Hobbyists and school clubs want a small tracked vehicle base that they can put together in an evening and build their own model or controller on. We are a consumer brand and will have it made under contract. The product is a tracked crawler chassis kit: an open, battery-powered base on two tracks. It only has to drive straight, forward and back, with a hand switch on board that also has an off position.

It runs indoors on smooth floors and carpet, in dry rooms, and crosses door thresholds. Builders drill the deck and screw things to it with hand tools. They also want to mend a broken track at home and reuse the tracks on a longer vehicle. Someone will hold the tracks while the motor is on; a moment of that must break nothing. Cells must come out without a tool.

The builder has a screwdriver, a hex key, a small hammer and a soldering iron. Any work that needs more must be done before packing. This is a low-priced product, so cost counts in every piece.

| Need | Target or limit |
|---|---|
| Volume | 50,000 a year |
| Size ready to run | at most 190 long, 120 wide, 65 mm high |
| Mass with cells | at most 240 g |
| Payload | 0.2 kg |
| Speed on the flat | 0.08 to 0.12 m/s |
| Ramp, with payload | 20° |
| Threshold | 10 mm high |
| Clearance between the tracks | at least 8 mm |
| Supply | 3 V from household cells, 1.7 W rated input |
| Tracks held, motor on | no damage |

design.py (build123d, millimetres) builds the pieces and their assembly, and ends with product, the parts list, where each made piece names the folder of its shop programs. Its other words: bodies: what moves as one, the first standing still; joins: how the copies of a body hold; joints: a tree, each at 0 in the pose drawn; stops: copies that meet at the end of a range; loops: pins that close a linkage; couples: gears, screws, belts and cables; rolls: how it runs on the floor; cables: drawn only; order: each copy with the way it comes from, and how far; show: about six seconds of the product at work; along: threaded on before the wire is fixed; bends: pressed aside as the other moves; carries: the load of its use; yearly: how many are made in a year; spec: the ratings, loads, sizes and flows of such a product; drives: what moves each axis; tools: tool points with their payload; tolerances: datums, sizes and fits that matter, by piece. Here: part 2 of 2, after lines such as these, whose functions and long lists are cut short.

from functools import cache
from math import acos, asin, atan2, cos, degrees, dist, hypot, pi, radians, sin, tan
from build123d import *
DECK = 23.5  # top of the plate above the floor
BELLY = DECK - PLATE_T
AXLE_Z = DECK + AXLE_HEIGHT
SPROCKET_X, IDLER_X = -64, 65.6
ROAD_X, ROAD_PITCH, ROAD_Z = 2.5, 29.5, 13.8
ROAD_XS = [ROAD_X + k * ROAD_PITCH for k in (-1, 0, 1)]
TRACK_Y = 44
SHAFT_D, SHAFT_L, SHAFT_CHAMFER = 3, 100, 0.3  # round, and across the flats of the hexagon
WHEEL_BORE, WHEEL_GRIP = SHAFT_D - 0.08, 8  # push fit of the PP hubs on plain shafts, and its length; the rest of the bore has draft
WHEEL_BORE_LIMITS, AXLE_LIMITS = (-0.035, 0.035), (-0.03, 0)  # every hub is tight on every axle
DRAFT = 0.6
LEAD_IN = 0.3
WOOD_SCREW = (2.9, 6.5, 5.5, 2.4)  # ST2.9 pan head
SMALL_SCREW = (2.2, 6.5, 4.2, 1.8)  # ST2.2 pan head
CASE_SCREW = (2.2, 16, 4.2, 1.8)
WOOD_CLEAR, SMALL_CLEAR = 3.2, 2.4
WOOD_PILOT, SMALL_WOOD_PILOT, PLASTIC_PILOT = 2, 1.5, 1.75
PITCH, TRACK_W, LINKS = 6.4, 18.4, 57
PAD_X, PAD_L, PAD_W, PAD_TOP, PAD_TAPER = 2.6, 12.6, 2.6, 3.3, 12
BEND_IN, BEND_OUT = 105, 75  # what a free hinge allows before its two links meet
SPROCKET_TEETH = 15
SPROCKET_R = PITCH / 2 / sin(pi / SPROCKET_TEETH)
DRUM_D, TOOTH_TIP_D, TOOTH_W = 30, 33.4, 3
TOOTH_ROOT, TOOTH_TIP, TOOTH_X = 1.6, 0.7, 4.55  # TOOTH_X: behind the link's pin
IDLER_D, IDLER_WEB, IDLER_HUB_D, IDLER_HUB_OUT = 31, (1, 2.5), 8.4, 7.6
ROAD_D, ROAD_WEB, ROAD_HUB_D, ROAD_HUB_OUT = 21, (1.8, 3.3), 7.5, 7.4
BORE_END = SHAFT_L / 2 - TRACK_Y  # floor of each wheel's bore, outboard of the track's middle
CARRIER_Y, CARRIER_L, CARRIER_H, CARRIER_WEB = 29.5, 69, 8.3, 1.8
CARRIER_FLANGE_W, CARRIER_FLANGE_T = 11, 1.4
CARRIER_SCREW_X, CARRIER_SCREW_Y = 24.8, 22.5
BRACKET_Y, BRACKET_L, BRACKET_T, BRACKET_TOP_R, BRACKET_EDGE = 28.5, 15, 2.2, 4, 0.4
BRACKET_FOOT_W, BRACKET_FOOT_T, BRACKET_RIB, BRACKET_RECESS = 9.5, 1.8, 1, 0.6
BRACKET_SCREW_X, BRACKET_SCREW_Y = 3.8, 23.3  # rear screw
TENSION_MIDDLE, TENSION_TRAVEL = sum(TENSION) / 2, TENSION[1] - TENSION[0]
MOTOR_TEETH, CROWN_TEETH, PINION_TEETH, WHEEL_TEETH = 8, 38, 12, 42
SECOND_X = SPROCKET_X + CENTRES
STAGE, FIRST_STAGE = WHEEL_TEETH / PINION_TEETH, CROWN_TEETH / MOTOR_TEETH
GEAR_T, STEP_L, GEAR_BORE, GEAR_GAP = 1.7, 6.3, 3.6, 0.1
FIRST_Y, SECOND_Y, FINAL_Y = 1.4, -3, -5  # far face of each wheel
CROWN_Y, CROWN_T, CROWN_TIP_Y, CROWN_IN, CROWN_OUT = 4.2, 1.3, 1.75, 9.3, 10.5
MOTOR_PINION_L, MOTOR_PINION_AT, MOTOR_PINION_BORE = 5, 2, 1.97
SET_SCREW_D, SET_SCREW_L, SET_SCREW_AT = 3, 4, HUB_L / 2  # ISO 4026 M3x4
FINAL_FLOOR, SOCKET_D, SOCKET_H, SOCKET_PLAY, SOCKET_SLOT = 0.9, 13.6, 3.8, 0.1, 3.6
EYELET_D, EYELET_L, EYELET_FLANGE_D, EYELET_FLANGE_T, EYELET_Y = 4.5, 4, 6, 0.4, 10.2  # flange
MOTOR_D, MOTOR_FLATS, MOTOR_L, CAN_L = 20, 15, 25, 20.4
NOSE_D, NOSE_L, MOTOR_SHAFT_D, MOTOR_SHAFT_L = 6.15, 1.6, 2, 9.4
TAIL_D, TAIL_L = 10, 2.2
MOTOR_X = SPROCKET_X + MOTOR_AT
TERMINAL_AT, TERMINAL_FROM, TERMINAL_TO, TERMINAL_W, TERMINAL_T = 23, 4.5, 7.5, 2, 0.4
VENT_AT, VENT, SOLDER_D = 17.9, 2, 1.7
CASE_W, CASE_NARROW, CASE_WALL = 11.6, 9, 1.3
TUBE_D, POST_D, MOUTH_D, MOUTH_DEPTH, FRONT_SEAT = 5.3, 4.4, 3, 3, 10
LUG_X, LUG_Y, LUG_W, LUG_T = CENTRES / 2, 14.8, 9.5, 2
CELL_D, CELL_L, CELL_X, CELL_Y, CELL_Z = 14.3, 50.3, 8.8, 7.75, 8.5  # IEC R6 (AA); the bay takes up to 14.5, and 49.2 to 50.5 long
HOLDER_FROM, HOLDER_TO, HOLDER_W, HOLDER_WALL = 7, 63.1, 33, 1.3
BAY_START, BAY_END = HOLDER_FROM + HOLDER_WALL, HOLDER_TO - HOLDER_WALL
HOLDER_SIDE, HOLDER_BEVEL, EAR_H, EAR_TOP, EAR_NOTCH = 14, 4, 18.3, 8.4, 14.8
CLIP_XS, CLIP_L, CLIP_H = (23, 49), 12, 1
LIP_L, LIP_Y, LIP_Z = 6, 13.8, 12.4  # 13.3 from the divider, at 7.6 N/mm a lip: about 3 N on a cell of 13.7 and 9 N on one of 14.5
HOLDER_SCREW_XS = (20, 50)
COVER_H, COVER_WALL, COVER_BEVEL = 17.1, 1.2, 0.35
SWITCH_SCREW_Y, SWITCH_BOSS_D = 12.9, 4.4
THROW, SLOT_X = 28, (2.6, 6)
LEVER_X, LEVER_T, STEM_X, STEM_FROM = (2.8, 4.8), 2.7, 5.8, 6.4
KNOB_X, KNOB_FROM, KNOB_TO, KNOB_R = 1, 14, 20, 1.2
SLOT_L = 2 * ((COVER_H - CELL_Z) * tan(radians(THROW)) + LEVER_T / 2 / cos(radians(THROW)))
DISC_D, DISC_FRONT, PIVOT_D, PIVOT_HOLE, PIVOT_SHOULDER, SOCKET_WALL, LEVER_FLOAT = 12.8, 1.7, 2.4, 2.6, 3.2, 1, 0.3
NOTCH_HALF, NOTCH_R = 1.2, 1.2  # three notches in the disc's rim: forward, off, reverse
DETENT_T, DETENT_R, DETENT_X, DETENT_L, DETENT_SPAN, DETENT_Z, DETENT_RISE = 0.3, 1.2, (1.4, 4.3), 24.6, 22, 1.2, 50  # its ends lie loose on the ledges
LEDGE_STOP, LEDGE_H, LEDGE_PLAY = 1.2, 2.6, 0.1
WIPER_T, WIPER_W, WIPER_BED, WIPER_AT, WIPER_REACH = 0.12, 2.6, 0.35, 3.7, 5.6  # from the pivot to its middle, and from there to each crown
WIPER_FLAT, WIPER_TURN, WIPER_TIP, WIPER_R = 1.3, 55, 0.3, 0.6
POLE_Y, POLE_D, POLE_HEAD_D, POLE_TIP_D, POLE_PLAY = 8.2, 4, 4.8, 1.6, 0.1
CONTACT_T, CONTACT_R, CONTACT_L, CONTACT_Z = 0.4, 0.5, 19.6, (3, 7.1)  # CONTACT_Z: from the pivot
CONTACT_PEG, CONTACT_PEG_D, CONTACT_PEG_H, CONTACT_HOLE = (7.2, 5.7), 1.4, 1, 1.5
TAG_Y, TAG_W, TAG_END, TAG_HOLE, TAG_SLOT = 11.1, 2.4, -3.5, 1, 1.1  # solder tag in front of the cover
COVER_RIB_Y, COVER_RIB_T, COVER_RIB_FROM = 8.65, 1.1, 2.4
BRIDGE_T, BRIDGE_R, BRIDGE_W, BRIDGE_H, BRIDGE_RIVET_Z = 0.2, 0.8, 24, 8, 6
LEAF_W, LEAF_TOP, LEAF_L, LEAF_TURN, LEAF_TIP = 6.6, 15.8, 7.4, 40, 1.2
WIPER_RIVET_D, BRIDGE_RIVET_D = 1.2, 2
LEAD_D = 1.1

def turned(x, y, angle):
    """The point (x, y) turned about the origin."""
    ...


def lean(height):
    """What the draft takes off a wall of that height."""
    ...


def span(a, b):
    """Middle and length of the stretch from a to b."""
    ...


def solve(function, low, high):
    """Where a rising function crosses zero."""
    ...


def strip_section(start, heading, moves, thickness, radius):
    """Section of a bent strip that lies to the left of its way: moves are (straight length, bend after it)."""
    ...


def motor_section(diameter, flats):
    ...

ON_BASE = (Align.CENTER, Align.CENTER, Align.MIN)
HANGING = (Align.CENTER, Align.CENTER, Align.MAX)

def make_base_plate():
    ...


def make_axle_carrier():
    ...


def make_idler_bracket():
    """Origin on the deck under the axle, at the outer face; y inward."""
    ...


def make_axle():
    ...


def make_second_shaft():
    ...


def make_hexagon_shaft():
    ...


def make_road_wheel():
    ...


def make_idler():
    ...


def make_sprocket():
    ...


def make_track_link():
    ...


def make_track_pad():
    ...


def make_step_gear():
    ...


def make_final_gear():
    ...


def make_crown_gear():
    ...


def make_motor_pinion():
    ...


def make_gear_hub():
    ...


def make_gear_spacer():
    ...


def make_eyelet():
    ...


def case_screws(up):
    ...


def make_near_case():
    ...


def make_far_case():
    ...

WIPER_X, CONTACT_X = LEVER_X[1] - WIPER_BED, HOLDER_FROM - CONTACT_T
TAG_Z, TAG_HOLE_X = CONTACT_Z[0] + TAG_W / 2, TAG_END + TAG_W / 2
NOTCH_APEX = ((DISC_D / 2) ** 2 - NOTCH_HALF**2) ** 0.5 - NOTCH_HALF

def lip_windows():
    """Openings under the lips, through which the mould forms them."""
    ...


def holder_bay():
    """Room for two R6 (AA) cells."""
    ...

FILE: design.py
def make_battery_holder():
    half = HOLDER_W / 2
    ear_in, ear_out, rise = CELL_Y - EAR_TOP / 2, CELL_Y + EAR_TOP / 2, EAR_H - HOLDER_BEVEL
    with BuildPart() as holder:
        # section: two octagons side by side
        with BuildSketch(Plane.YZ.offset(HOLDER_FROM)):
            Polygon((0, 0), (half - HOLDER_BEVEL, 0), (half, HOLDER_BEVEL), (half - lean(rise), HOLDER_SIDE + CLIP_H),
                    (ear_out, EAR_H), (ear_in, EAR_H), (0, EAR_NOTCH), align=None)
            mirror(about=Plane.YZ)
        extrude(amount=HOLDER_TO - HOLDER_FROM)
        with Locations((HOLDER_FROM, 0, CELL_Z)):
            Box(HOLDER_WALL, 2 * ear_in, COVER_H - CELL_Z, align=(Align.MIN, Align.CENTER, Align.MIN))
        add(holder_bay(), mode=Mode.SUBTRACT)
        # the side walls are low, but for two clips beside each cell
        with BuildSketch(Plane.XZ):
            edges = [BAY_START, *(x + k * CLIP_L / 2 for x in CLIP_XS for k in (-1, 1)), BAY_END]
            for a, b in zip(edges[::2], edges[1::2]):
                Polygon((a, HOLDER_SIDE + CLIP_H), (a + CLIP_H, HOLDER_SIDE), (b - CLIP_H, HOLDER_SIDE), (b, HOLDER_SIDE + CLIP_H), align=None)
        extrude(amount=HOLDER_W, both=True, mode=Mode.SUBTRACT)
        # lips that snap over the cells
        for x in CLIP_XS:
            with BuildSketch(Plane.YZ.offset(x)):
                Polygon((LIP_Y, LIP_Z), (half - 1, LIP_Z), (half - 1, HOLDER_SIDE + CLIP_H), (LIP_Y, LIP_Z + 0.6), align=None)
                mirror(about=Plane.YZ)
            extrude(amount=LIP_L / 2, both=True)
        add(lip_windows(), mode=Mode.SUBTRACT)
        with Locations([(x, 0, HOLDER_WALL) for x in HOLDER_SCREW_XS]):
            Hole(WOOD_CLEAR / 2)
        # front face: the lever's pivot, the cover's bosses, the poles' holes, the contacts' pegs and the tongue that shuts the cover's slot
        with Locations(Plane((HOLDER_FROM, 0, CELL_Z), x_dir=(0, 1, 0), z_dir=(-1, 0, 0))):
            Cylinder(PIVOT_SHOULDER / 2, HOLDER_FROM - LEVER_X[1] - LEVER_FLOAT, align=ON_BASE)
            Cylinder(PIVOT_D / 2, HOLDER_FROM - COVER_WALL - 0.2, align=ON_BASE)
            with Locations([(side * SWITCH_SCREW_Y, 0) for side in (-1, 1)]):
                length = HOLDER_FROM - COVER_WALL
                Cone(SWITCH_BOSS_D / 2, SWITCH_BOSS_D / 2 - lean(length), length, align=ON_BASE)
                with Locations((0, 0, -0.3)):
                    Cylinder(PLASTIC_PILOT / 2, HOLDER_FROM, align=ON_BASE, mode=Mode.SUBTRACT)
            with Locations([(side * POLE_Y, 0) for side in (-1, 1)]):
                Cylinder((POLE_D + POLE_PLAY) / 2, HOLDER_WALL, align=HANGING, mode=Mode.SUBTRACT)
            with GridLocations(2 * CONTACT_PEG[0], 2 * CONTACT_PEG[1], 2, 2):
                Cone(CONTACT_PEG_D / 2, CONTACT_PEG_D / 2 - 0.1, CONTACT_PEG_H, align=ON_BASE)
        chamfer(holder.edges().filter_by(GeomType.CIRCLE).filter_by(lambda e: abs(e.radius - PIVOT_D / 2) < 0.01).sort_by(Axis.X)[0], LEAD_IN)
        # two ledges carry the ends of the detent spring
        tip, outside = DETENT_L / 2 + LEDGE_PLAY, DETENT_L / 2 + LEDGE_PLAY + LEDGE_STOP
        with BuildSketch(Plane.YZ.offset(HOLDER_FROM)):
            Polygon((DETENT_SPAN / 2, 0), (half - HOLDER_BEVEL, 0), (outside, outside - half + HOLDER_BEVEL), (outside, LEDGE_H), (DETENT_SPAN / 2, LEDGE_H), align=None)
            mirror(about=Plane.YZ)
        extrude(amount=DETENT_X[0] - HOLDER_FROM)
        with BuildSketch(Plane.XZ):
            Polygon((DETENT_X[0], DETENT_Z - 0.5), (DETENT_X[0] + 0.5, DETENT_Z), (DETENT_X[1] + LEDGE_PLAY, DETENT_Z), (DETENT_X[1] + LEDGE_PLAY, LEDGE_H), (DETENT_X[0], LEDGE_H), align=None)
        extrude(amount=tip, both=True, mode=Mode.SUBTRACT)
        with Locations((HOLDER_FROM, 0, COVER_H)):
            Box(HOLDER_FROM - SLOT_X[1], SLOT_L - 0.2, COVER_WALL - 0.2, align=(Align.MAX, Align.CENTER, Align.MAX))
        with BuildSketch(Plane.YZ.offset(BAY_END - 0.1)):
            with Locations((0, BRIDGE_RIVET_Z)):
                Circle((BRIDGE_RIVET_D + 0.1) / 2)
        extrude(amount=2 * HOLDER_WALL, mode=Mode.SUBTRACT)
    return holder.part


def cover_skin():
    with BuildPart() as skin:
        with BuildSketch(Plane((HOLDER_FROM, 0, COVER_H / 2), x_dir=(0, 1, 0), z_dir=(-1, 0, 0))):
            RectangleRounded(HOLDER_W, COVER_H, 0.5)
        extrude(amount=HOLDER_FROM, taper=DRAFT)
        chamfer(skin.edges().group_by(Axis.X)[0], COVER_BEVEL)
    return skin.part


def make_switch_cover():
    back = Plane((HOLDER_FROM, 0, 0), x_dir=(0, -1, 0), z_dir=(-1, 0, 0))
    depth = HOLDER_FROM - COVER_WALL
    with BuildPart() as cover:
        add(cover_skin())
        with BuildSketch(back):
            with Locations((0, COVER_H - COVER_WALL)):
                Rectangle(HOLDER_W - 2 * COVER_WALL, COVER_H, align=(Align.CENTER, Align.MAX))
        extrude(amount=depth, taper=DRAFT, mode=Mode.SUBTRACT)
        # the slot's ends stop the lever
        with Locations((SLOT_X[0], 0, COVER_H)):
            Box(HOLDER_FROM, SLOT_L, 4 * COVER_WALL, align=(Align.MIN, Align.CENTER, Align.CENTER), mode=Mode.SUBTRACT)
        # two ribs keep the poles and the motor contacts on the holder's wall; the wipers press the lever against the pivot's socket
        with BuildSketch(Plane.YZ.offset(COVER_WALL)):
            with Locations([(side * COVER_RIB_Y, COVER_RIB_FROM) for side in (-1, 1)]):
                Rectangle(COVER_RIB_T, COVER_H - COVER_WALL / 2 - COVER_RIB_FROM, align=(Align.CENTER, Align.MIN))
        extrude(amount=depth - CONTACT_T, taper=DRAFT)
        with Locations(Plane.YZ.offset(COVER_WALL) * Pos(0, CELL_Z)):
            Cylinder(PIVOT_HOLE / 2 + SOCKET_WALL, LEVER_X[0] - COVER_WALL, align=ON_BASE)
            Cylinder(PIVOT_HOLE / 2, depth, align=ON_BASE, mode=Mode.SUBTRACT)
        with BuildSketch(Plane.YZ):
            with Locations([(side * TAG_Y, CELL_Z + side * TAG_Z) for side in (-1, 1)]):
                Rectangle(TAG_SLOT, TAG_W + 0.4)
            with Locations([(side * SWITCH_SCREW_Y, CELL_Z) for side in (-1, 1)]):
                Circle(SMALL_CLEAR / 2)
        extrude(amount=COVER_WALL, mode=Mode.SUBTRACT)
    return cover.part


def make_switch_lever():
    """Origin on the pivot, at the cover's front face."""
    with BuildPart() as lever:
        with BuildSketch(Plane.XZ) as side:
            Polygon((LEVER_X[0], 0), (LEVER_X[1], 0), (LEVER_X[1], STEM_FROM), (STEM_X, STEM_FROM + 1), (STEM_X, KNOB_TO),
                    (KNOB_X, KNOB_TO), (KNOB_X, KNOB_FROM), (LEVER_X[0], KNOB_FROM), align=None)
            fillet([v for v in side.vertices() if v.Y == KNOB_TO or v.X == KNOB_X], KNOB_R)
        extrude(amount=LEVER_T / 2, both=True)
        with BuildSketch(Plane.YZ.offset(DISC_FRONT)) as disc:
            Circle(DISC_D / 2)
            with PolarLocations(NOTCH_APEX, 3, start_angle=-90 - THROW, angular_range=3 * THROW):
                Polygon((0, 0), (2, -2), (2, 2), align=None, mode=Mode.SUBTRACT)
            fillet([v for v in disc.vertices() if hypot(v.X, v.Y) < NOTCH_APEX + 0.01], NOTCH_R)
        extrude(amount=LEVER_X[1] - DISC_FRONT)
        # room for the pivot's socket and the rivets' heads
        with BuildSketch(Plane.YZ.offset(DISC_FRONT)):
            Circle(PIVOT_HOLE / 2 + SOCKET_WALL + 0.3)
            SlotCenterToCenter(2 * WIPER_AT, 2 * WIPER_RIVET_D, rotation=90)
        extrude(amount=LEVER_X[0] - DISC_FRONT, mode=Mode.SUBTRACT)
        with BuildSketch(Plane.YZ):
            Circle(PIVOT_HOLE / 2)
            with PolarLocations(WIPER_AT, 2, start_angle=90):
                Circle((WIPER_RIVET_D + 0.1) / 2)
        extrude(amount=HOLDER_FROM, mode=Mode.SUBTRACT)
        # beds that keep the wipers from turning
        with BuildSketch(Plane.YZ.offset(WIPER_X)):
            with Locations([(0, side * WIPER_AT) for side in (-1, 1)]):
                Rectangle(DISC_D, WIPER_W + 0.2)
        extrude(amount=WIPER_BED, mode=Mode.SUBTRACT)
    return lever.part


def wiper_moves():
    """From the wiper's middle to one tip, with the crown on its contact."""
    bends = 2 * WIPER_R + WIPER_T

    def ramp(a):
        return (WIPER_REACH - WIPER_FLAT - bends * sin(a)) / cos(a)

    rise = solve(lambda a: bends * (1 - cos(a)) + ramp(a) * sin(a) + WIPER_T - (CONTACT_X - WIPER_X), 0, 1)
    return [(WIPER_FLAT, degrees(rise)), (ramp(rise), -WIPER_TURN), (WIPER_TIP, 0)]


def make_wiper():
    """A bow whose two crowns bridge a motor contact and a pole. Origin under the rivet hole, x along the leaf."""
    with BuildPart() as wiper:
        with BuildSketch(Plane.XZ):
            add(strip_section((0, 0), 0, wiper_moves(), WIPER_T, WIPER_R))
            mirror(about=Plane.YZ)
        extrude(amount=WIPER_W / 2, both=True)
        Hole((WIPER_RIVET_D + 0.1) / 2)
    return wiper.part


def detent_moves():
    """From one end to the other, with the nose seated in a notch."""
    a, bends, nose_r = radians(DETENT_RISE), 2 * DETENT_R + DETENT_T, DETENT_R + DETENT_T
    top = CELL_Z - NOTCH_APEX - nose_r / sin(radians(45)) + nose_r
    ramp = (top - DETENT_Z - DETENT_T - bends * (1 - cos(a))) / sin(a)
    flat = DETENT_L / 2 - bends * sin(a) - ramp * cos(a)
    return [(flat, DETENT_RISE), (ramp, -2 * DETENT_RISE), (ramp, DETENT_RISE), (flat, 0)]


def make_detent_spring():
    """Origin under the nose, level with the ledges; x along the leaf."""
    with BuildPart() as spring:
        with BuildSketch(Plane.XZ):
            add(strip_section((-DETENT_L / 2, 0), 0, detent_moves(), DETENT_T, DETENT_R))
        extrude(amount=span(*DETENT_X)[1] / 2, both=True)
    return spring.part


def pole_profile():
    """Half section of a pole: the wipers run on its head, and its cone, which starts inside the wall, leads the cell in."""
    cone, tip = BAY_START - 0.1 - CONTACT_X, CELL_X - CONTACT_X
    return [(0, 0), (POLE_HEAD_D / 2 - 0.1, 0), (POLE_HEAD_D / 2, 0.1), (POLE_HEAD_D / 2, CONTACT_T), (POLE_D / 2, CONTACT_T), (POLE_D / 2, cone), (POLE_TIP_D / 2, tip), (0, tip)]


def make_switch_pole():
    """A contact stud through the holder's wall. Origin on the wipers' face, z toward the cell."""
    with BuildPart() as pole:
        with BuildSketch(Plane.XZ):
            Polygon(*pole_profile(), align=None)
        revolve(axis=Axis.Z)
    return pole.part


def contact_moves():
    corner = CONTACT_R + CONTACT_T
    return [(TAG_Y + CONTACT_T / 2 - corner, 90), (HOLDER_FROM - TAG_END - corner, 0)]


def make_motor_contact():
    """A fixed bar with a solder tag. Origin on the holder's wall at the pivot; x toward the tag, z toward the cover."""
    with BuildPart() as contact:
        with BuildSketch():
            with Locations((0, -span(*CONTACT_Z)[0])):
                RectangleRounded(CONTACT_L, span(*CONTACT_Z)[1], 0.4)
        extrude(amount=CONTACT_T)
        with BuildSketch(Plane.XZ.offset(TAG_Z)):
            add(strip_section((0, 0), 0, contact_moves(), CONTACT_T, CONTACT_R))
        extrude(amount=TAG_W / 2, both=True)
        with Locations([(side * CONTACT_PEG[0], -CONTACT_PEG[1]) for side in (-1, 1)]):
            Hole(CONTACT_HOLE / 2)
        with Locations(Plane((TAG_Y, -TAG_Z, HOLDER_FROM - TAG_HOLE_X), z_dir=(1, 0, 0))):
            Hole(TAG_HOLE / 2)
    return contact.part


def bridge_moves():
    """From the lower edge over the fold to the tip, with the knee on the cell."""
    fold = BRIDGE_R + BRIDGE_T
    slope = degrees(asin((BAY_END - CELL_X - CELL_L - 2 * fold) / LEAF_L))
    return [(LEAF_TOP - HOLDER_WALL - fold, 180 - slope), (LEAF_L, LEAF_TURN), (LEAF_TIP, 0)]


def make_cell_bridge():
    """Origin at the middle of its lower edge, on the holder's wall; x up, z toward the cells."""
    with BuildPart() as bridge:
        with BuildSketch():
            RectangleRounded(BRIDGE_H, BRIDGE_W, 0.5, align=(Align.MIN, Align.CENTER))
            with Locations((BRIDGE_RIVET_Z - HOLDER_WALL, 0)):
                Circle((BRIDGE_RIVET_D + 0.1) / 2, mode=Mode.SUBTRACT)
        extrude(amount=BRIDGE_T)
        for side in (-1, 1):
            with BuildSketch(Plane.XZ.offset(side * CELL_Y)):
                add(strip_section((0, 0), 0, bridge_moves(), BRIDGE_T, BRIDGE_R))
            extrude(amount=LEAF_W / 2, both=True)
    return bridge.part


# ================================================================ bought parts
def make_motor_can():
    """Origin on the front face, the shaft along +z, the flats across y."""
    with BuildPart() as can:
        extrude(motor_section(MOTOR_D, MOTOR_FLATS), amount=-CAN_L)
        fillet(can.edges().group_by(Axis.Z)[-1], 0.8)
        Cylinder(NOSE_D / 2, NOSE_L, align=ON_BASE)
        # the bore between the two magnets, and the room of the brushes
        with Locations((0, 0, -1.5)):
            Cylinder(6.7, CAN_L, align=HANGING, mode=Mode.SUBTRACT)
        with BuildSketch(Plane.XY.offset(-CAN_L)):
            add(motor_section(MOTOR_D - 1.2, MOTOR_FLATS - 1.2))
        extrude(amount=4, mode=Mode.SUBTRACT)
        Hole(MOTOR_SHAFT_D / 2 + 0.02)
        with Locations([(side * 1.7, -MOTOR_FLATS / 2, -VENT_AT) for side in (-1, 1)]):
            Box(VENT, 2, VENT, mode=Mode.SUBTRACT)
        # tabs that hold the end cap
        with Locations([(side * (MOTOR_D / 2 - 0.45), 0, -CAN_L) for side in (-1, 1)]):
            Box(0.6, 2.4, 2, align=HANGING)
    return can.part


def make_motor_end_cap():
    with BuildPart() as cap:
        with BuildSketch(Plane.XY.offset(-CAN_L)):
            add(motor_section(MOTOR_D - 0.4, MOTOR_FLATS - 0.4))
        extrude(amount=CAN_L - MOTOR_L)
        fillet(cap.edges().group_by(Axis.Z)[0], 0.6)
        with Locations((0, 0, -MOTOR_L)):
            Cylinder(TAIL_D / 2, TAIL_L, align=HANGING)
        with Locations((0, -MOTOR_FLATS / 2, -TERMINAL_AT)):
            Box(2 * TERMINAL_FROM, 1.6, 3.6)
        with Locations([(side * (MOTOR_D / 2 - 0.25), 0, -CAN_L) for side in (-1, 1)]):
            Box(1, 3, MOTOR_L, align=HANGING, mode=Mode.SUBTRACT)
        with Locations((0, 0, -CAN_L)):
            Cylinder(5, 3, align=HANGING, mode=Mode.SUBTRACT)
        Hole(MOTOR_SHAFT_D / 2 + 0.02)
    return cap.part


def make_motor_terminal():
    """Origin beside the motor's flat, level with its axis; the tag points along +x."""
    with BuildPart() as tag:
        with BuildSketch(Plane.XY.offset(-TERMINAL_T / 2)) as outline:
            with Locations((TERMINAL_FROM, 0)):
                Rectangle(TERMINAL_TO - TERMINAL_FROM, TERMINAL_W, align=(Align.MIN, Align.CENTER))
            fillet(outline.vertices().group_by(Axis.X)[-1], 0.8)
        extrude(amount=TERMINAL_T)
        with Locations((TERMINAL_TO - SOLDER_D / 2 + 0.1, 0, 0.3)):
            Sphere(SOLDER_D / 2)  # the bead of solder that holds the lead
    return tag.part


def make_motor_rotor():
    with BuildPart() as rotor:
        with Locations((0, 0, MOTOR_SHAFT_L)):
            Cylinder(MOTOR_SHAFT_D / 2, MOTOR_SHAFT_L + MOTOR_L + TAIL_L, align=HANGING)
        # three wound poles, the commutator and two thrust collars
        with BuildSketch(Plane.XY.offset(-5)):
            Circle(6.3)
            with PolarLocations(5.5, 3):
                Rectangle(5, 1.6, mode=Mode.SUBTRACT)
        extrude(amount=-10)
        with Locations((0, 0, -3)):
            Cylinder(4.6, 14, align=HANGING)
        with Locations((0, 0, -1.6)):
            Cylinder(2, CAN_L + 1.3, align=HANGING)
    return rotor.part


CAPACITOR_D, CAPACITOR_T, CAPACITOR_AT, CAPACITOR_WIRE = 4.4, 2, (-7.8, -6.5, 39.8), 0.5
TERMINAL_X, TERMINAL_Y = MOTOR_X + TERMINAL_AT, -MOTOR_FLATS / 2 - 0.4


def make_capacitor():
    """Origin at the middle of the disc; its legs lie on the motor's terminals."""
    x, y, z = CAPACITOR_AT
    beside = TERMINAL_Y - (TERMINAL_T + CAPACITOR_WIRE) / 2 - y
    with BuildPart() as capacitor:
        with BuildSketch(Plane.XZ):
            Circle(CAPACITOR_D / 2)
        extrude(amount=CAPACITOR_T / 2, both=True)
        fillet(capacitor.edges().filter_by(GeomType.CIRCLE), 0.8)
        for side in (-1, 1):
            level = AXLE_Z + side * (TERMINAL_FROM + 0.9) - z
            with BuildLine() as leg:
                FilletPolyline((-0.5, 0, side), (-2.8, beside, level), (TERMINAL_X - 0.8 - x, beside, level), radius=0.8)
            with BuildSketch(Plane(leg.wire() @ 0, z_dir=leg.wire() % 0)):
                Circle(CAPACITOR_WIRE / 2)
            sweep(path=leg.wire())
    return capacitor.part


def make_cell():
    with BuildPart() as cell:
        Cylinder(CELL_D / 2, CELL_L - 1.2, align=ON_BASE)
        fillet(cell.edges().filter_by(GeomType.CIRCLE), 0.5)
        Cylinder(2.55, CELL_L, align=ON_BASE)
        fillet(cell.edges().sort_by(Axis.Z)[-1], 0.4)
    return cell.part


def tapping_screw(d, length, head_d, head_h):
    with BuildPart() as screw:
        with BuildSketch(Plane.XZ) as section:
            Polygon((0, -length), (0.1 * d, -length), (d / 2, 0.8 * d - length), (d / 2, 0), (head_d / 2, 0), (head_d / 2, head_h), (0, head_h), align=None)
            fillet(section.vertices().group_by(Axis.Y)[-1].sort_by(Axis.X)[-1], 0.55 * head_h)
        revolve(axis=Axis.Z)
        with BuildSketch(Plane.XY.offset(head_h)):
            Rectangle(0.55 * head_d, 0.14 * head_d)
            Rectangle(0.14 * head_d, 0.55 * head_d)
        extrude(amount=-0.55 * head_h, mode=Mode.SUBTRACT)
    return screw.part


def make_set_screw():
    with BuildPart() as screw:
        Cylinder(SET_SCREW_D / 2, SET_SCREW_L, align=HANGING)
        chamfer(screw.edges().sort_by(Axis.Z)[0], 0.35)
        with BuildSketch():
            RegularPolygon(0.75, 6, major_radius=False)
        extrude(amount=-1.2, mode=Mode.SUBTRACT)
    return screw.part


def rivet(d, grip):
    with BuildPart() as part:
        with BuildSketch(Plane.XZ):
            with BuildLine():
                head, high = 0.875 * d, 0.6 * d
                Polyline((head, 0), (d / 2, 0), (d / 2, -grip), (head, -grip))
                TangentArc((0, -grip - high), (head, -grip), tangent=(1, 0))
                TangentArc((0, high), (head, 0), tangent=(1, 0))
                Line((0, high), (0, -grip - high))
            make_face()
        revolve(axis=Axis.Z)
    return part.part


# ================================================================ the way of the track
# centre, radius, and whether the pins ride on that circle; on a road wheel a single link lies against the tread
TRACK_WHEELS = [((SPROCKET_X, AXLE_Z), SPROCKET_R, True), ((IDLER_X, AXLE_Z), hypot(IDLER_D / 2, PITCH / 2), True),
                *[((x, ROAD_Z), ROAD_D / 2, False) for x in (ROAD_XS[0], ROAD_XS[-1])]]
TOOTH_STEP = 360 / SPROCKET_TEETH
OVER_IDLER, ON_SPROCKET = 40, 5  # links from a pin on the floor round the idler to the top of the sprocket, and on down its front


def laid(x, way, count):
    """Pins of a taut chain from x on the floor, rearward (way 1) or forward: each link turns in until it points along a wheel."""
    def toward(pin, centre, radius, riding):
        d = dist(pin, centre)
        beside = acos((d**2 + PITCH**2 - radius**2) / (2 * d * PITCH)) if riding and d < hypot(radius, PITCH) else asin(min(radius / d, 1))
        return degrees(atan2(centre[1] - pin[1], centre[0] - pin[0]) - way * beside)

    pins, heading = [(x, PAD_TOP)], 90 - 90 * way
    for _ in range(count):
        heading += way * min((way * (toward(pins[-1], *wheel) - heading) + 5) % 360 - 5 for wheel in TRACK_WHEELS)
        pins.append(tuple(a + b for a, b in zip(pins[-1], turned(PITCH, 0, heading))))
    return pins


def sagging(start, end, count):
    """The pins between two others, where so many links hang in an even curve."""
    bend = degrees(solve(lambda a: dist(start, end) - PITCH * sin(count * a / 2) / sin(a / 2), 1e-6, 0.5))
    heading, pins = degrees(atan2(end[1] - start[1], end[0] - start[0])) + bend * (count - 1) / 2, [start]
    for k in range(count - 1):
        pins.append(tuple(a + b for a, b in zip(pins[-1], turned(PITCH, 0, heading - k * bend))))
    return pins[1:]


def track_pins(turn):
    """The closed loop, clockwise from the top of the sprocket, after that has turned forward from having one link level on top.
    The running slack, 0.1 to 0.7 as the links pass the road wheels, hangs between the sprocket and the first of them."""
    teeth, rest = divmod(turn, TOOTH_STEP)
    top = SPROCKET_X + turned(SPROCKET_R, 0, 90 + TOOTH_STEP / 2 + rest)[0]
    x = solve(lambda x: top - laid(x, 1, OVER_IDLER)[-1][0], ROAD_X - 2 * PITCH, ROAD_X + PITCH)
    pins = laid(x, 1, OVER_IDLER + ON_SPROCKET)[::-1] + laid(x, -1, int((x - ROAD_XS[0]) / PITCH + 1.25))[1:]
    pins += sagging(pins[-1], pins[0], LINKS - len(pins) + 1)
    first = ON_SPROCKET - int(teeth)
    return pins[first:] + pins[:first]


def link_headings(pins):
    return [degrees(atan2(b[1] - a[1], b[0] - a[0])) for a, b in zip(pins, pins[1:] + pins[:1])]


def link_bends(pins):
    """The angle of each hinge; inward is negative."""
    headings = link_headings(pins)
    return [(b - a + 180) % 360 - 180 for a, b in zip(headings[-1:] + headings, headings)]


def across(x, y, z, angle=0, side=-1):
    """Places a round piece with its z toward that side, turned by angle from +x toward +z."""
    return Pos(x, y, z) * Rot(-90 * side, 0, 0) * Rot(0, 0, -side * angle)


def meshed(angle, teeth, mate_teeth, toward):
    """The angle of a mate that lies in the direction toward, seen from a gear at that angle."""
    return toward + 180 + 180 / mate_teeth - (angle - toward) * teeth / mate_teeth


PINS = track_pins(0)
TOOTH_ANGLE = 90 - degrees(atan2(TOOTH_X - PITCH / 2, DRUM_D / 2))
SPROCKET_ANGLE = TOOTH_ANGLE - 360 / SPROCKET_TEETH
SHAFT_ANGLE = SPROCKET_ANGLE - 60  # the set screw points up
SECOND_ANGLE = meshed(SHAFT_ANGLE, WHEEL_TEETH, PINION_TEETH, 0)
FIRST_ANGLE = meshed(SECOND_ANGLE, WHEEL_TEETH, PINION_TEETH, 180)
CROWN_ANGLE = meshed(FIRST_ANGLE, WHEEL_TEETH, PINION_TEETH, 0)
ROTOR_ANGLE = -90 + 180 / MOTOR_TEETH - CROWN_ANGLE * FIRST_STAGE
IDLER_ANGLE = 90
SIDES = (-1, 1)  # near, far
HUB_Y = FINAL_Y - FINAL_FLOOR
PIVOT_Z = DECK + CELL_Z

if __name__ == "__main__":
    link, pad, road_wheel, idler, sprocket, axle = make_track_link(), make_track_pad(), make_road_wheel(), make_idler(), make_sprocket(), make_axle()
    carrier, bracket, step_gear, eyelet, cell = make_axle_carrier(), make_idler_bracket(), make_step_gear(), make_eyelet(), make_cell()
    pole, contact, wiper, terminal = make_switch_pole(), make_motor_contact(), make_wiper(), make_motor_terminal()
    wood_screw, small_screw, case_screw = tapping_screw(*WOOD_SCREW), tapping_screw(*SMALL_SCREW), tapping_screw(*CASE_SCREW)
    wiper_rivet = rivet(WIPER_RIVET_D, WIPER_X + WIPER_T - LEVER_X[0])
    link_places = [Pos(x, side * TRACK_Y, z) * Rot(0, -heading, 0) for side in SIDES for (x, z), heading in zip(PINS, link_headings(PINS))]
    motor = Plane((MOTOR_X, 0, AXLE_Z), x_dir=(0, 0, 1), z_dir=(-1, 0, 0)).location
    hub = across(SPROCKET_X, HUB_Y, AXLE_Z, SHAFT_ANGLE)
    wiper_places = [Plane.YZ.offset(WIPER_X).location * Pos(0, PIVOT_Z + side * WIPER_AT) for side in SIDES]
    assembly = Compound(children=[
        Pos(0, 0, DECK) * make_base_plate(),  # Base plate-1
        *[Pos(ROAD_X, side * CARRIER_Y, BELLY) * Rot(0, 0, 90 + 90 * side) * carrier for side in SIDES],  # Axle carrier
        *[Pos(IDLER_X, side * BRACKET_Y, DECK) * Rot(0, 0, 90 + 90 * side) * bracket for side in SIDES],  # Idler bracket
        across(SPROCKET_X, 0, AXLE_Z, 0, -1) * make_near_case(),  # Near case-1
        across(SPROCKET_X, 0, AXLE_Z, 0, 1) * make_far_case(),  # Far case-1
        *[across(SPROCKET_X, side * EYELET_Y, AXLE_Z, 0, side) * eyelet for side in SIDES],  # Eyelet
        across(SPROCKET_X, 0, AXLE_Z, SHAFT_ANGLE) * make_hexagon_shaft(),  # Hexagon shaft-1
        hub * make_gear_hub(),  # Gear hub-1
        hub * Pos(0, SHAFT_D / 2 + SET_SCREW_L, SET_SCREW_AT) * Rot(-90, 0, 0) * make_set_screw(),  # Set screw-1
        across(SPROCKET_X, FINAL_Y, AXLE_Z, SHAFT_ANGLE) * make_final_gear(),  # Final gear-1
        across(SPROCKET_X, FIRST_Y, AXLE_Z, FIRST_ANGLE) * step_gear,  # Step gear-1
        across(SECOND_X, SECOND_Y, AXLE_Z, SECOND_ANGLE) * step_gear,  # Step gear-2
        across(SECOND_X, CROWN_Y, AXLE_Z, CROWN_ANGLE) * make_crown_gear(),  # Crown gear-1
        across(SPROCKET_X, EYELET_Y - GEAR_GAP, AXLE_Z) * make_gear_spacer(),  # Gear spacer-1
        across(SECOND_X, 0, AXLE_Z) * make_second_shaft(),  # Second shaft-1
        motor * make_motor_can(),  # Motor can-1
        motor * make_motor_end_cap(),  # Motor end cap-1
        *[Plane((TERMINAL_X, TERMINAL_Y, AXLE_Z), x_dir=(0, 0, way), z_dir=(0, -1, 0)).location * terminal for way in (1, -1)],  # Motor terminal
        motor * Rot(0, 0, ROTOR_ANGLE) * make_motor_rotor(),  # Motor rotor-1

        motor * Pos(0, 0, MOTOR_PINION_AT) * Rot(0, 0, ROTOR_ANGLE) * make_motor_pinion(),  # Motor pinion-1
        Pos(*CAPACITOR_AT) * make_capacitor(),  # Capacitor-1
        Pos(0, 0, DECK) * make_battery_holder(),  # Battery holder-1
        Pos(0, 0, DECK) * make_switch_cover(),  # Switch cover-1
        Pos(0, 0, PIVOT_Z) * make_switch_lever(),  # Switch lever-1
        *[place * wiper for place in wiper_places],  # Wiper
        *[place * Pos(0, 0, WIPER_T) * wiper_rivet for place in wiper_places],  # Wiper rivet
        *[Pos(CONTACT_X, side * POLE_Y, PIVOT_Z) * Rot(0, 90, 0) * pole for side in SIDES],  # Switch pole
        *[Plane((HOLDER_FROM, 0, PIVOT_Z), x_dir=(0, side, 0), z_dir=(-1, 0, 0)).location * contact for side in SIDES],  # Motor contact
        Pos(span(*DETENT_X)[0], 0, DECK + DETENT_Z) * Rot(0, 0, 90) * make_detent_spring(),  # Detent spring-1
        Plane((BAY_END, 0, DECK + HOLDER_WALL), x_dir=(0, 0, 1), z_dir=(-1, 0, 0)).location * make_cell_bridge(),  # Cell bridge-1
        Pos(HOLDER_TO, 0, DECK + BRIDGE_RIVET_Z) * Rot(0, 90, 0) * rivet(BRIDGE_RIVET_D, HOLDER_WALL + BRIDGE_T),  # Bridge rivet-1
        Pos(CELL_X, -CELL_Y, PIVOT_Z) * Rot(0, 90, 0) * cell,  # Cell-1
        Pos(CELL_X + CELL_L, CELL_Y, PIVOT_Z) * Rot(0, -90, 0) * cell,  # Cell-2
        *[across(x, 0, ROAD_Z) * axle for x in ROAD_XS],  # Axle
        across(IDLER_X, 0, AXLE_Z) * axle,  # Axle-4
        *[across(x, side * TRACK_Y, ROAD_Z, 0, side) * road_wheel for x in ROAD_XS for side in SIDES],  # Road wheel
        *[across(IDLER_X, side * TRACK_Y, AXLE_Z, IDLER_ANGLE, side) * idler for side in SIDES],  # Idler
        *[across(SPROCKET_X, side * TRACK_Y, AXLE_Z, SPROCKET_ANGLE + 60 * (side + 1), side) * sprocket for side in SIDES],  # Sprocket
        *[Pos(ROAD_X + k * CARRIER_SCREW_X, side * CARRIER_SCREW_Y, BELLY - CARRIER_FLANGE_T) * Rot(180, 0, 0) * wood_screw for side in SIDES for k in SIDES],  # Mounting screw
        *[Pos(SPROCKET_X + LUG_X, side * LUG_Y, DECK + LUG_T) * wood_screw for side in SIDES],  # Mounting screw
        *[Pos(x, 0, DECK + HOLDER_WALL) * wood_screw for x in HOLDER_SCREW_XS],  # Mounting screw
        *[Pos(IDLER_X + TENSION_MIDDLE + k * BRACKET_SCREW_X, side * BRACKET_SCREW_Y, DECK + BRACKET_FOOT_T) * small_screw for side in SIDES for k in SIDES],  # Small screw
        *[Pos(0, side * SWITCH_SCREW_Y, PIVOT_Z) * Rot(0, -90, 0) * small_screw for side in SIDES],  # Small screw
        *[across(SPROCKET_X + x, y, AXLE_Z + z, 0, 1) * case_screw for (x, z), y in zip(case_screws(1), (FRONT_SEAT, CASE_NARROW, CASE_NARROW))],  # Case screw
        *[place * link for place in link_places],  # Track link
        *[place * pad for place in link_places],  # Track pad
    ])


def made(folder, material, finish, **more):
    return {"folder": folder, "material": material, "finish": finish, **more}


YELLOW, GREY, BEIGE, GEAR = "#fdb913 plastic", "#8f8a85 plastic", "#cdb48a plastic", "#e3c222 plastic"
MOTOR = "brushed DC motor 130, 3 V, 12300 rpm, 2.1 A stalled, knurled shaft"
PIECES = {
    "Base plate": made("base_plate", "spruce", "maple"),
    "Axle carrier": made("axle_carrier", "ABS", "#6e6760 plastic"),
    "Idler bracket": made("idler_bracket", "ABS", "#6e6760 plastic"),
    "Near case": made("near_case", "ABS", GREY),
    "Far case": made("far_case", "ABS", GREY),
    "Eyelet": made("eyelet", "brass C260", "brass"),
    "Hexagon shaft": made("hexagon_shaft", "free-cutting steel 11SMnPb30", "zinc steel"),
    "Axle": made("axle", "cold-heading steel C10C", "nickel"),
    "Second shaft": made("second_shaft", "mild steel S235", "nickel"),
    "Gear hub": made("gear_hub", "brass C360", "brass"),
    "Final gear": made("final_gear", "acetal (POM)", GEAR),
    "Step gear": made("step_gear", "acetal (POM)", GEAR),
    "Crown gear": made("crown_gear", "acetal (POM)", GEAR),
    "Motor pinion": made("motor_pinion", "PA6", GEAR),
    "Gear spacer": made("gear_spacer", "acetal (POM)", GREY),
    "Battery holder": made("battery_holder", "ABS", "#d3c4a8 plastic"),
    "Switch cover": made("switch_cover", "ABS", BEIGE),
    "Switch lever": made("switch_lever", "acetal (POM)", BEIGE),
    "Wiper": made("wiper", "stainless spring steel 301", "nickel", flexible=True),
    "Switch pole": made("switch_pole", "brass C260", "nickel"),
    "Motor contact": made("motor_contact", "brass C260", "nickel"),
    "Detent spring": made("detent_spring", "stainless spring steel 301", "steel", flexible=True),
    "Cell bridge": made("cell_bridge", "stainless spring steel 301", "nickel", flexible=True),
    "Road wheel": made("road_wheel", "PP", YELLOW),
    "Idler": made("idler", "PP", YELLOW),
    "Sprocket": made("sprocket", "acetal (POM)", YELLOW),
    "Track link": made("track_link", "acetal (POM)", "#1c1c1e plastic"),
    "Track pad": made("track_pad", "TPE", "#4a4b50 plastic"),
    "Motor can": {"bought": MOTOR, "material": "steel", "finish": "zinc steel", "grams": 11},
    "Motor end cap": {"bought": MOTOR, "material": "PA6", "finish": "#2456b8 plastic", "grams": 1},
    "Motor terminal": {"bought": MOTOR, "material": "brass", "finish": "tin"},
    "Motor rotor": {"bought": MOTOR, "material": "steel", "finish": "steel", "grams": 5},
    "Capacitor": {"bought": "ceramic disc capacitor 100 nF 50 V", "material": "ceramic", "finish": "#24211f plastic", "grams": 0.15},
    "Cell": {"bought": "CELL AA", "finish": "#d8232f paint", "grams": 23},
    "Set screw": {"bought": "ISO4026 M3x4"},
    "Mounting screw": {"bought": "TAPPING 2.9x6.5", "finish": "brass"},
    "Small screw": {"bought": "TAPPING 2.2x6.5", "finish": "brass"},
    "Case screw": {"bought": "TAPPING 2.2x16", "finish": "brass"},
    "Wiper rivet": {"bought": "RIVET 1.2x1.77", "material": "brass", "finish": "brass"},
    "Bridge rivet": {"bought": "RIVET 2x1.5", "material": "brass", "finish": "brass"},
}


def copies(piece, first, last):
    return [f"{piece}-{k}" for k in range(first, last + 1)]


def hinge(name, x, z, axis=(0, -1, 0), **more):
    return {"name": name, "type": "hinge", "on": "frame", "moves": name, "at": [x, 0, z], "axis": list(axis), **more}


def put(names, way, travel, **more):
    return {"put": [names] if isinstance(names, str) else names, "from": list(way), "travel": travel, **more}


UP, DOWN, NEAR, FAR, FRONT, REAR = (0, 0, 1), (0, 0, -1), (0, -1, 0), (0, 1, 0), (-1, 0, 0), (1, 0, 0)
SET_SCREW_WAY = (-sin(radians(SHAFT_ANGLE)), 0, cos(radians(SHAFT_ANGLE)))
MOTOR_PARTS = ["Motor can-1", "Motor end cap-1", "Motor terminal-1", "Motor terminal-2", "Motor rotor-1"]
WHEEL_AXLES = ["front road axle", "middle road axle", "rear road axle", "idler axle"]

# The near half lies on a nest with a hole for the hexagon shaft, and every gear is stacked on a shaft that already stands.
gearbox_steps = [
    {"put": ["Near case-1"]},
    put("Eyelet-1", FAR, 25),
    # the hub is set to its place on the shaft against a stop, and locked, before the final gear covers its screw
    {"group": "output shaft", "steps": [{"put": ["Hexagon shaft-1"]}, put("Gear hub-1", NEAR, 50), put("Set screw-1", SET_SCREW_WAY, 10), put("Final gear-1", FAR, 62)]},
    put("@output shaft", FAR, 55),
    put("Second shaft-1", FAR, 30),
    put("Step gear-2", FAR, 62),
    put("Step gear-1", FAR, 58),
    {"group": "motor", "steps": [{"put": MOTOR_PARTS}, put("Motor pinion-1", FRONT, 15), put("Capacitor-1", NEAR, 10)]},
    put("@motor", FAR, 25),
    put("Crown gear-1", FAR, 55),
    put("Gear spacer-1", FAR, 52),
    {"group": "far case", "steps": [{"put": ["Far case-1"]}, put("Eyelet-2", NEAR, 25)]},
    put("@far case", FAR, 55),
    put(copies("Case screw", 1, 3), FAR, 25),
]
holder_steps = [
    {"put": ["Battery holder-1"]},
    put("Cell bridge-1", UP, 20),
    put("Bridge rivet-1", REAR, 10),
    put(copies("Switch pole", 1, 2), FRONT, 12),
    put(copies("Motor contact", 1, 2), FRONT, 12),
    {"group": "lever", "steps": [{"put": ["Switch lever-1"]}, put(copies("Wiper", 1, 2), REAR, 10), put(copies("Wiper rivet", 1, 2), REAR, 10)]},
    put("@lever", FRONT, 12),
    put("Detent spring-1", FRONT, 12),
    put("Switch cover-1", FRONT, 12),
    put(copies("Small screw", 5, 6), FRONT, 12),
]
order = [
    {"put": ["Base plate-1"]},
    put(copies("Axle carrier", 1, 2), DOWN, 10),
    put(copies("Mounting screw", 1, 4), DOWN, 15),
    put(copies("Idler bracket", 1, 2), UP, 10),
    put(copies("Small screw", 1, 4), UP, 25),
    {"group": "gearbox", "steps": gearbox_steps},
    put("@gearbox", UP, 25),
    put(copies("Mounting screw", 5, 6), UP, 30),
    {"group": "battery box", "steps": holder_steps},
    put("@battery box", UP, 30),
    put(copies("Mounting screw", 7, 8), UP, 25),
    put(copies("Axle", 1, 4), NEAR, 85),
    put(["Road wheel-1", "Road wheel-3", "Road wheel-5", "Idler-1", "Sprocket-1"], NEAR, 25),
    put(["Road wheel-2", "Road wheel-4", "Road wheel-6", "Idler-2", "Sprocket-2"], FAR, 25),
    # Each pad is pressed into its link on an anvil. The links' pins are pressed down the ramps of the one before, which opens its
    # cheeks; the loops are closed with the idler brackets slid forward, and these are then drawn back and their screws tightened.
    *[step for k, a in enumerate(2 * link_headings(PINS), 1) for step in (
        {"group": f"link {k}", "steps": [{"put": [f"Track link-{k}"]}, put(f"Track pad-{k}", (-sin(radians(a)), 0, cos(radians(a))), 6)]},
        {"put": [f"@link {k}"], "in_place": "opened"})],
    put(copies("Cell", 1, 2), UP, 25),
]

# Each track is a closed chain that the sprocket's teeth drive. The hinge "track" is no pin: it is the sprocket's own axis, about
# which the last link rides while a tooth pushes it, and the other links hang from that one both ways round. The chain is followed
# for as long as that link is in the teeth; the free wheels turn, and the vehicle moves, by the length of track that passes
TRACKS = ("near", "far")
CLOSING_PIN = LINKS // 2 + 1
WRAP, PHASES = 4, 6  # that link stays on the sprocket for four pitches; poses to a pitch
track_bodies, track_joints, track_loops = {}, [], []
for t, (side, track) in enumerate(zip(SIDES, TRACKS)):
    names = [f"{track} link {k + 1}" for k in range(LINKS)]
    track_bodies |= {name: [f"Track link-{t * LINKS + k}", f"Track pad-{t * LINKS + k}"] for k, name in enumerate(names, 1)}
    track_joints.append({"name": f"{track} track", "type": "hinge", "on": "frame", "moves": names[-1], "at": [SPROCKET_X, side * TRACK_Y, AXLE_Z],
                         "axis": NEAR, "range": [0, WRAP * TOOTH_STEP], "limp": True})
    for k in [*range(CLOSING_PIN), *range(LINKS - 1, CLOSING_PIN, -1)]:
        on, moves, axis = (names[k - 1], names[k], NEAR) if k < CLOSING_PIN else (names[k], names[k - 1], FAR)
        drawn = link_bends(PINS)[k]
        track_joints.append({"name": f"{track} pin {k + 1}", "type": "hinge", "on": on, "moves": moves, "at": [PINS[k][0], side * TRACK_Y, PINS[k][1]],
                             "axis": axis, "range": [-BEND_IN - drawn, BEND_OUT - drawn], "limp": True})
    track_loops.append({"between": names[CLOSING_PIN - 1:CLOSING_PIN + 1], "at": [PINS[CLOSING_PIN][0], side * TRACK_Y, PINS[CLOSING_PIN][1]], "axis": FAR})


@cache
def running_pose(phase):
    """The running gear after the sprockets have turned by so many parts of a tooth."""
    turn, run = phase * TOOTH_STEP / PHASES, phase * PITCH / PHASES
    bends = [round(b - a, 4) for a, b in zip(link_bends(PINS), link_bends(track_pins(turn)))]
    pins = {f"{track} pin {k + 1}": bend for track in TRACKS for k, bend in enumerate(bends) if k != CLOSING_PIN}
    wheels = {name: degrees(2 * run / d) for name, d in zip(WHEEL_AXLES, (ROAD_D, ROAD_D, ROAD_D, IDLER_D))}
    return {"sprocket shaft": turn, "roll": run, **wheels, **pins}


def crawl(way, seconds):
    phases = range(WRAP * PHASES + 1)[::way][1:]
    return [{"move": {"switch": way * THROW}, "seconds": 0.35},
            *({"move": running_pose(phase), "seconds": seconds / len(phases), "steady": True} for phase in phases)]


product = {
    "name": "Tracked crawler chassis",
    "yearly": 50000,
    "pieces": PIECES,
    "bodies": {
        "frame": ["Base plate-1"],
        "sprocket shaft": ["Hexagon shaft-1", "Gear hub-1", "Set screw-1", "Final gear-1", "Sprocket-1", "Sprocket-2"],
        "second gear": ["Step gear-2"],
        "first gear": ["Step gear-1"],
        "crown gear": ["Crown gear-1"],
        "rotor": ["Motor rotor-1", "Motor pinion-1"],
        **{name: [f"Axle-{k + 1}", *copies("Road wheel", 2 * k + 1, 2 * k + 2)] for k, name in enumerate(WHEEL_AXLES[:3])},
        "idler axle": ["Axle-4", "Idler-1", "Idler-2"],
        "switch": ["Switch lever-1", *copies("Wiper", 1, 2), *copies("Wiper rivet", 1, 2)],
        **track_bodies,
    },
    "joins": [
        ["Motor pinion-1", "Motor rotor-1", "press"],
        ["Eyelet-1", "Near case-1", "press"],
        ["Eyelet-2", "Far case-1", "press"],
        *[[f"Road wheel-{k + 1}", f"Axle-{k // 2 + 1}", "press"] for k in range(6)],
        *[[f"Idler-{k}", "Axle-4", "press"] for k in (1, 2)],
        *[[f"Sprocket-{k}", "Hexagon shaft-1", "press"] for k in (1, 2)],
        *[["Capacitor-1", f"Motor terminal-{k}", "solder"] for k in (1, 2)],
        *[[f"Track pad-{k}", f"Track link-{k}", "snap"] for k in range(1, 2 * LINKS + 1)],
        *[[f"Cell-{k}", "Battery holder-1", "snap"] for k in (1, 2)],
    ],
    "joints": [
        hinge("sprocket shaft", SPROCKET_X, AXLE_Z),
        hinge("second gear", SECOND_X, AXLE_Z),
        hinge("first gear", SPROCKET_X, AXLE_Z),
        hinge("crown gear", SECOND_X, AXLE_Z),
        hinge("rotor", MOTOR_X, AXLE_Z, FRONT),
        *[hinge(name, x, ROAD_Z) for name, x in zip(WHEEL_AXLES, ROAD_XS)],
        hinge("idler axle", IDLER_X, AXLE_Z),
        hinge("switch", span(*LEVER_X)[0], PIVOT_Z, REAR, range=[-THROW, THROW], holds_by=["Detent spring-1", "Switch lever-1"]),
        *track_joints,
    ],
    "loops": track_loops,
    "bends": [["Detent spring-1", "Switch lever-1"],
              *[[f"Wiper-{w}", other] for w in (1, 2) for other in (f"Motor contact-{w}", "Switch pole-1", "Switch pole-2")]],
    "stops": [{"joint": "switch", "at": way * THROW, "between": ["Switch lever-1", "Switch cover-1"]} for way in (-1, 1)],
    "couples": [
        {"follows": "second gear", "drive": "sprocket shaft", "ratio": -STAGE, "between": ["Step gear-2", "Final gear-1"]},
        {"follows": "first gear", "drive": "second gear", "ratio": -STAGE, "between": ["Step gear-1", "Step gear-2"]},
        {"follows": "crown gear", "drive": "first gear", "ratio": -STAGE, "between": ["Crown gear-1", "Step gear-1"]},
        {"follows": "rotor", "drive": "crown gear", "ratio": -FIRST_STAGE, "between": ["Motor pinion-1", "Crown gear-1"]},
        *[{"follows": f"{track} track", "drive": "sprocket shaft", "ratio": 1, "between": [f"Track link-{k * LINKS}", f"Sprocket-{k}"]} for k, track in enumerate(TRACKS, 1)],
    ],
    # 0.74 mN m at best efficiency and 3.5 stalled, times 203.7 and 85% a mesh. With its payload the tracks slip at 0.05 N m.
    # Tracks that are held fast stall the motor: 35 N on a tooth of the last mesh, 43 MPa (60 with all play taken up) against acetal's 65.
    "drives": [{"joint": "sprocket shaft", "by": ["Motor can-1", "Motor rotor-1"], "rated": 0.078, "peak": 0.37, "speed": 360}],
    "rolls": {"along": FRONT, "wheels": []},  # on its tracks: no wheel touches the floor
    # Supply: two AA cells in series through the bridge, 3 V, 0.15 A running free and 2.1 A stalled; far pole plus, near pole minus.
    # Motor: no driver. Each of the lever's two wipers bridges a fixed motor contact to one pole or the other, which reverses it;
    # upright they touch no pole, which is the stop. The current passes from crown to crown of one strip, and through no rivet.
    # There is no board, sensor, brake, encoder or fuse: the cells are alkaline, and no wiper can span both poles.
    # One AWG 26 lead is soldered from the tag of each motor contact to a motor terminal, before the cells go in; neither lead moves.
    "cables": [
        {"d": LEAD_D, "finish": "#1f5fc4 plastic", "through": [
            ["frame", [TERMINAL_X, TERMINAL_Y, AXLE_Z + TERMINAL_TO], [0.5, 0, 1]], ["frame", [-9.5, -3.5, 51], [0.4, 1, 0.2]],
            ["frame", [-5, 7, 49], [0, 1, -0.5]], ["frame", [-10.5, 12.5, 41.5], [-0.3, 0.1, -1]],
            ["frame", [TAG_END, TAG_Y, PIVOT_Z + TAG_Z], REAR]]},
        {"d": LEAD_D, "finish": "#1f5fc4 plastic", "through": [
            ["frame", [TERMINAL_X, TERMINAL_Y, AXLE_Z - TERMINAL_TO], [1, -0.1, -0.1]], ["frame", [-7, -5, 32], [0.2, 0.5, 1]],
            ["frame", [-6.5, -1.5, 42], UP], ["frame", [-6.5, -1.7, 50], UP], ["frame", [-7, 3.5, 55.5], [-0.3, 1, 0]], ["frame", [-13, 12, 42], [-0.2, 0.2, -1]],
            ["frame", [-11, 12, 30], [0.6, -0.3, -0.8]], ["frame", [-5.5, 4, 25.5], [0, -1, 0]], ["frame", [-8.5, -6.5, 25], [-0.3, -1, 0.1]],
            ["frame", [TAG_END, -TAG_Y, PIVOT_Z - TAG_Z], REAR]]},
    ],
    "tools": [{"on": "Base plate-1", "at": [ROAD_X, 0, DECK], "payload_kg": 0.2}],
    "carries": [{"on": ["Base plate-1"], "newtons": 2}],
    "tolerances": {
        **{wheel: {"features": [{"at": [0, 0, BORE_END - WHEEL_GRIP / 2], "size": WHEEL_BORE_LIMITS}]} for wheel in ("Road wheel", "Idler")},
        "Axle": {"features": [{"at": [SHAFT_D / 2, 0, 0], "size": AXLE_LIMITS}]},
    },
    "order": order,
    "show": [
        *[step for way in (1, -1, 1, -1) for step in crawl(way, 1.1)],
        {"move": {"switch": 0}, "seconds": 0.3},
    ],
    "spec": {
        "grams": 208,
        "volts": 3,
        "watts": 1.7,
    },
}
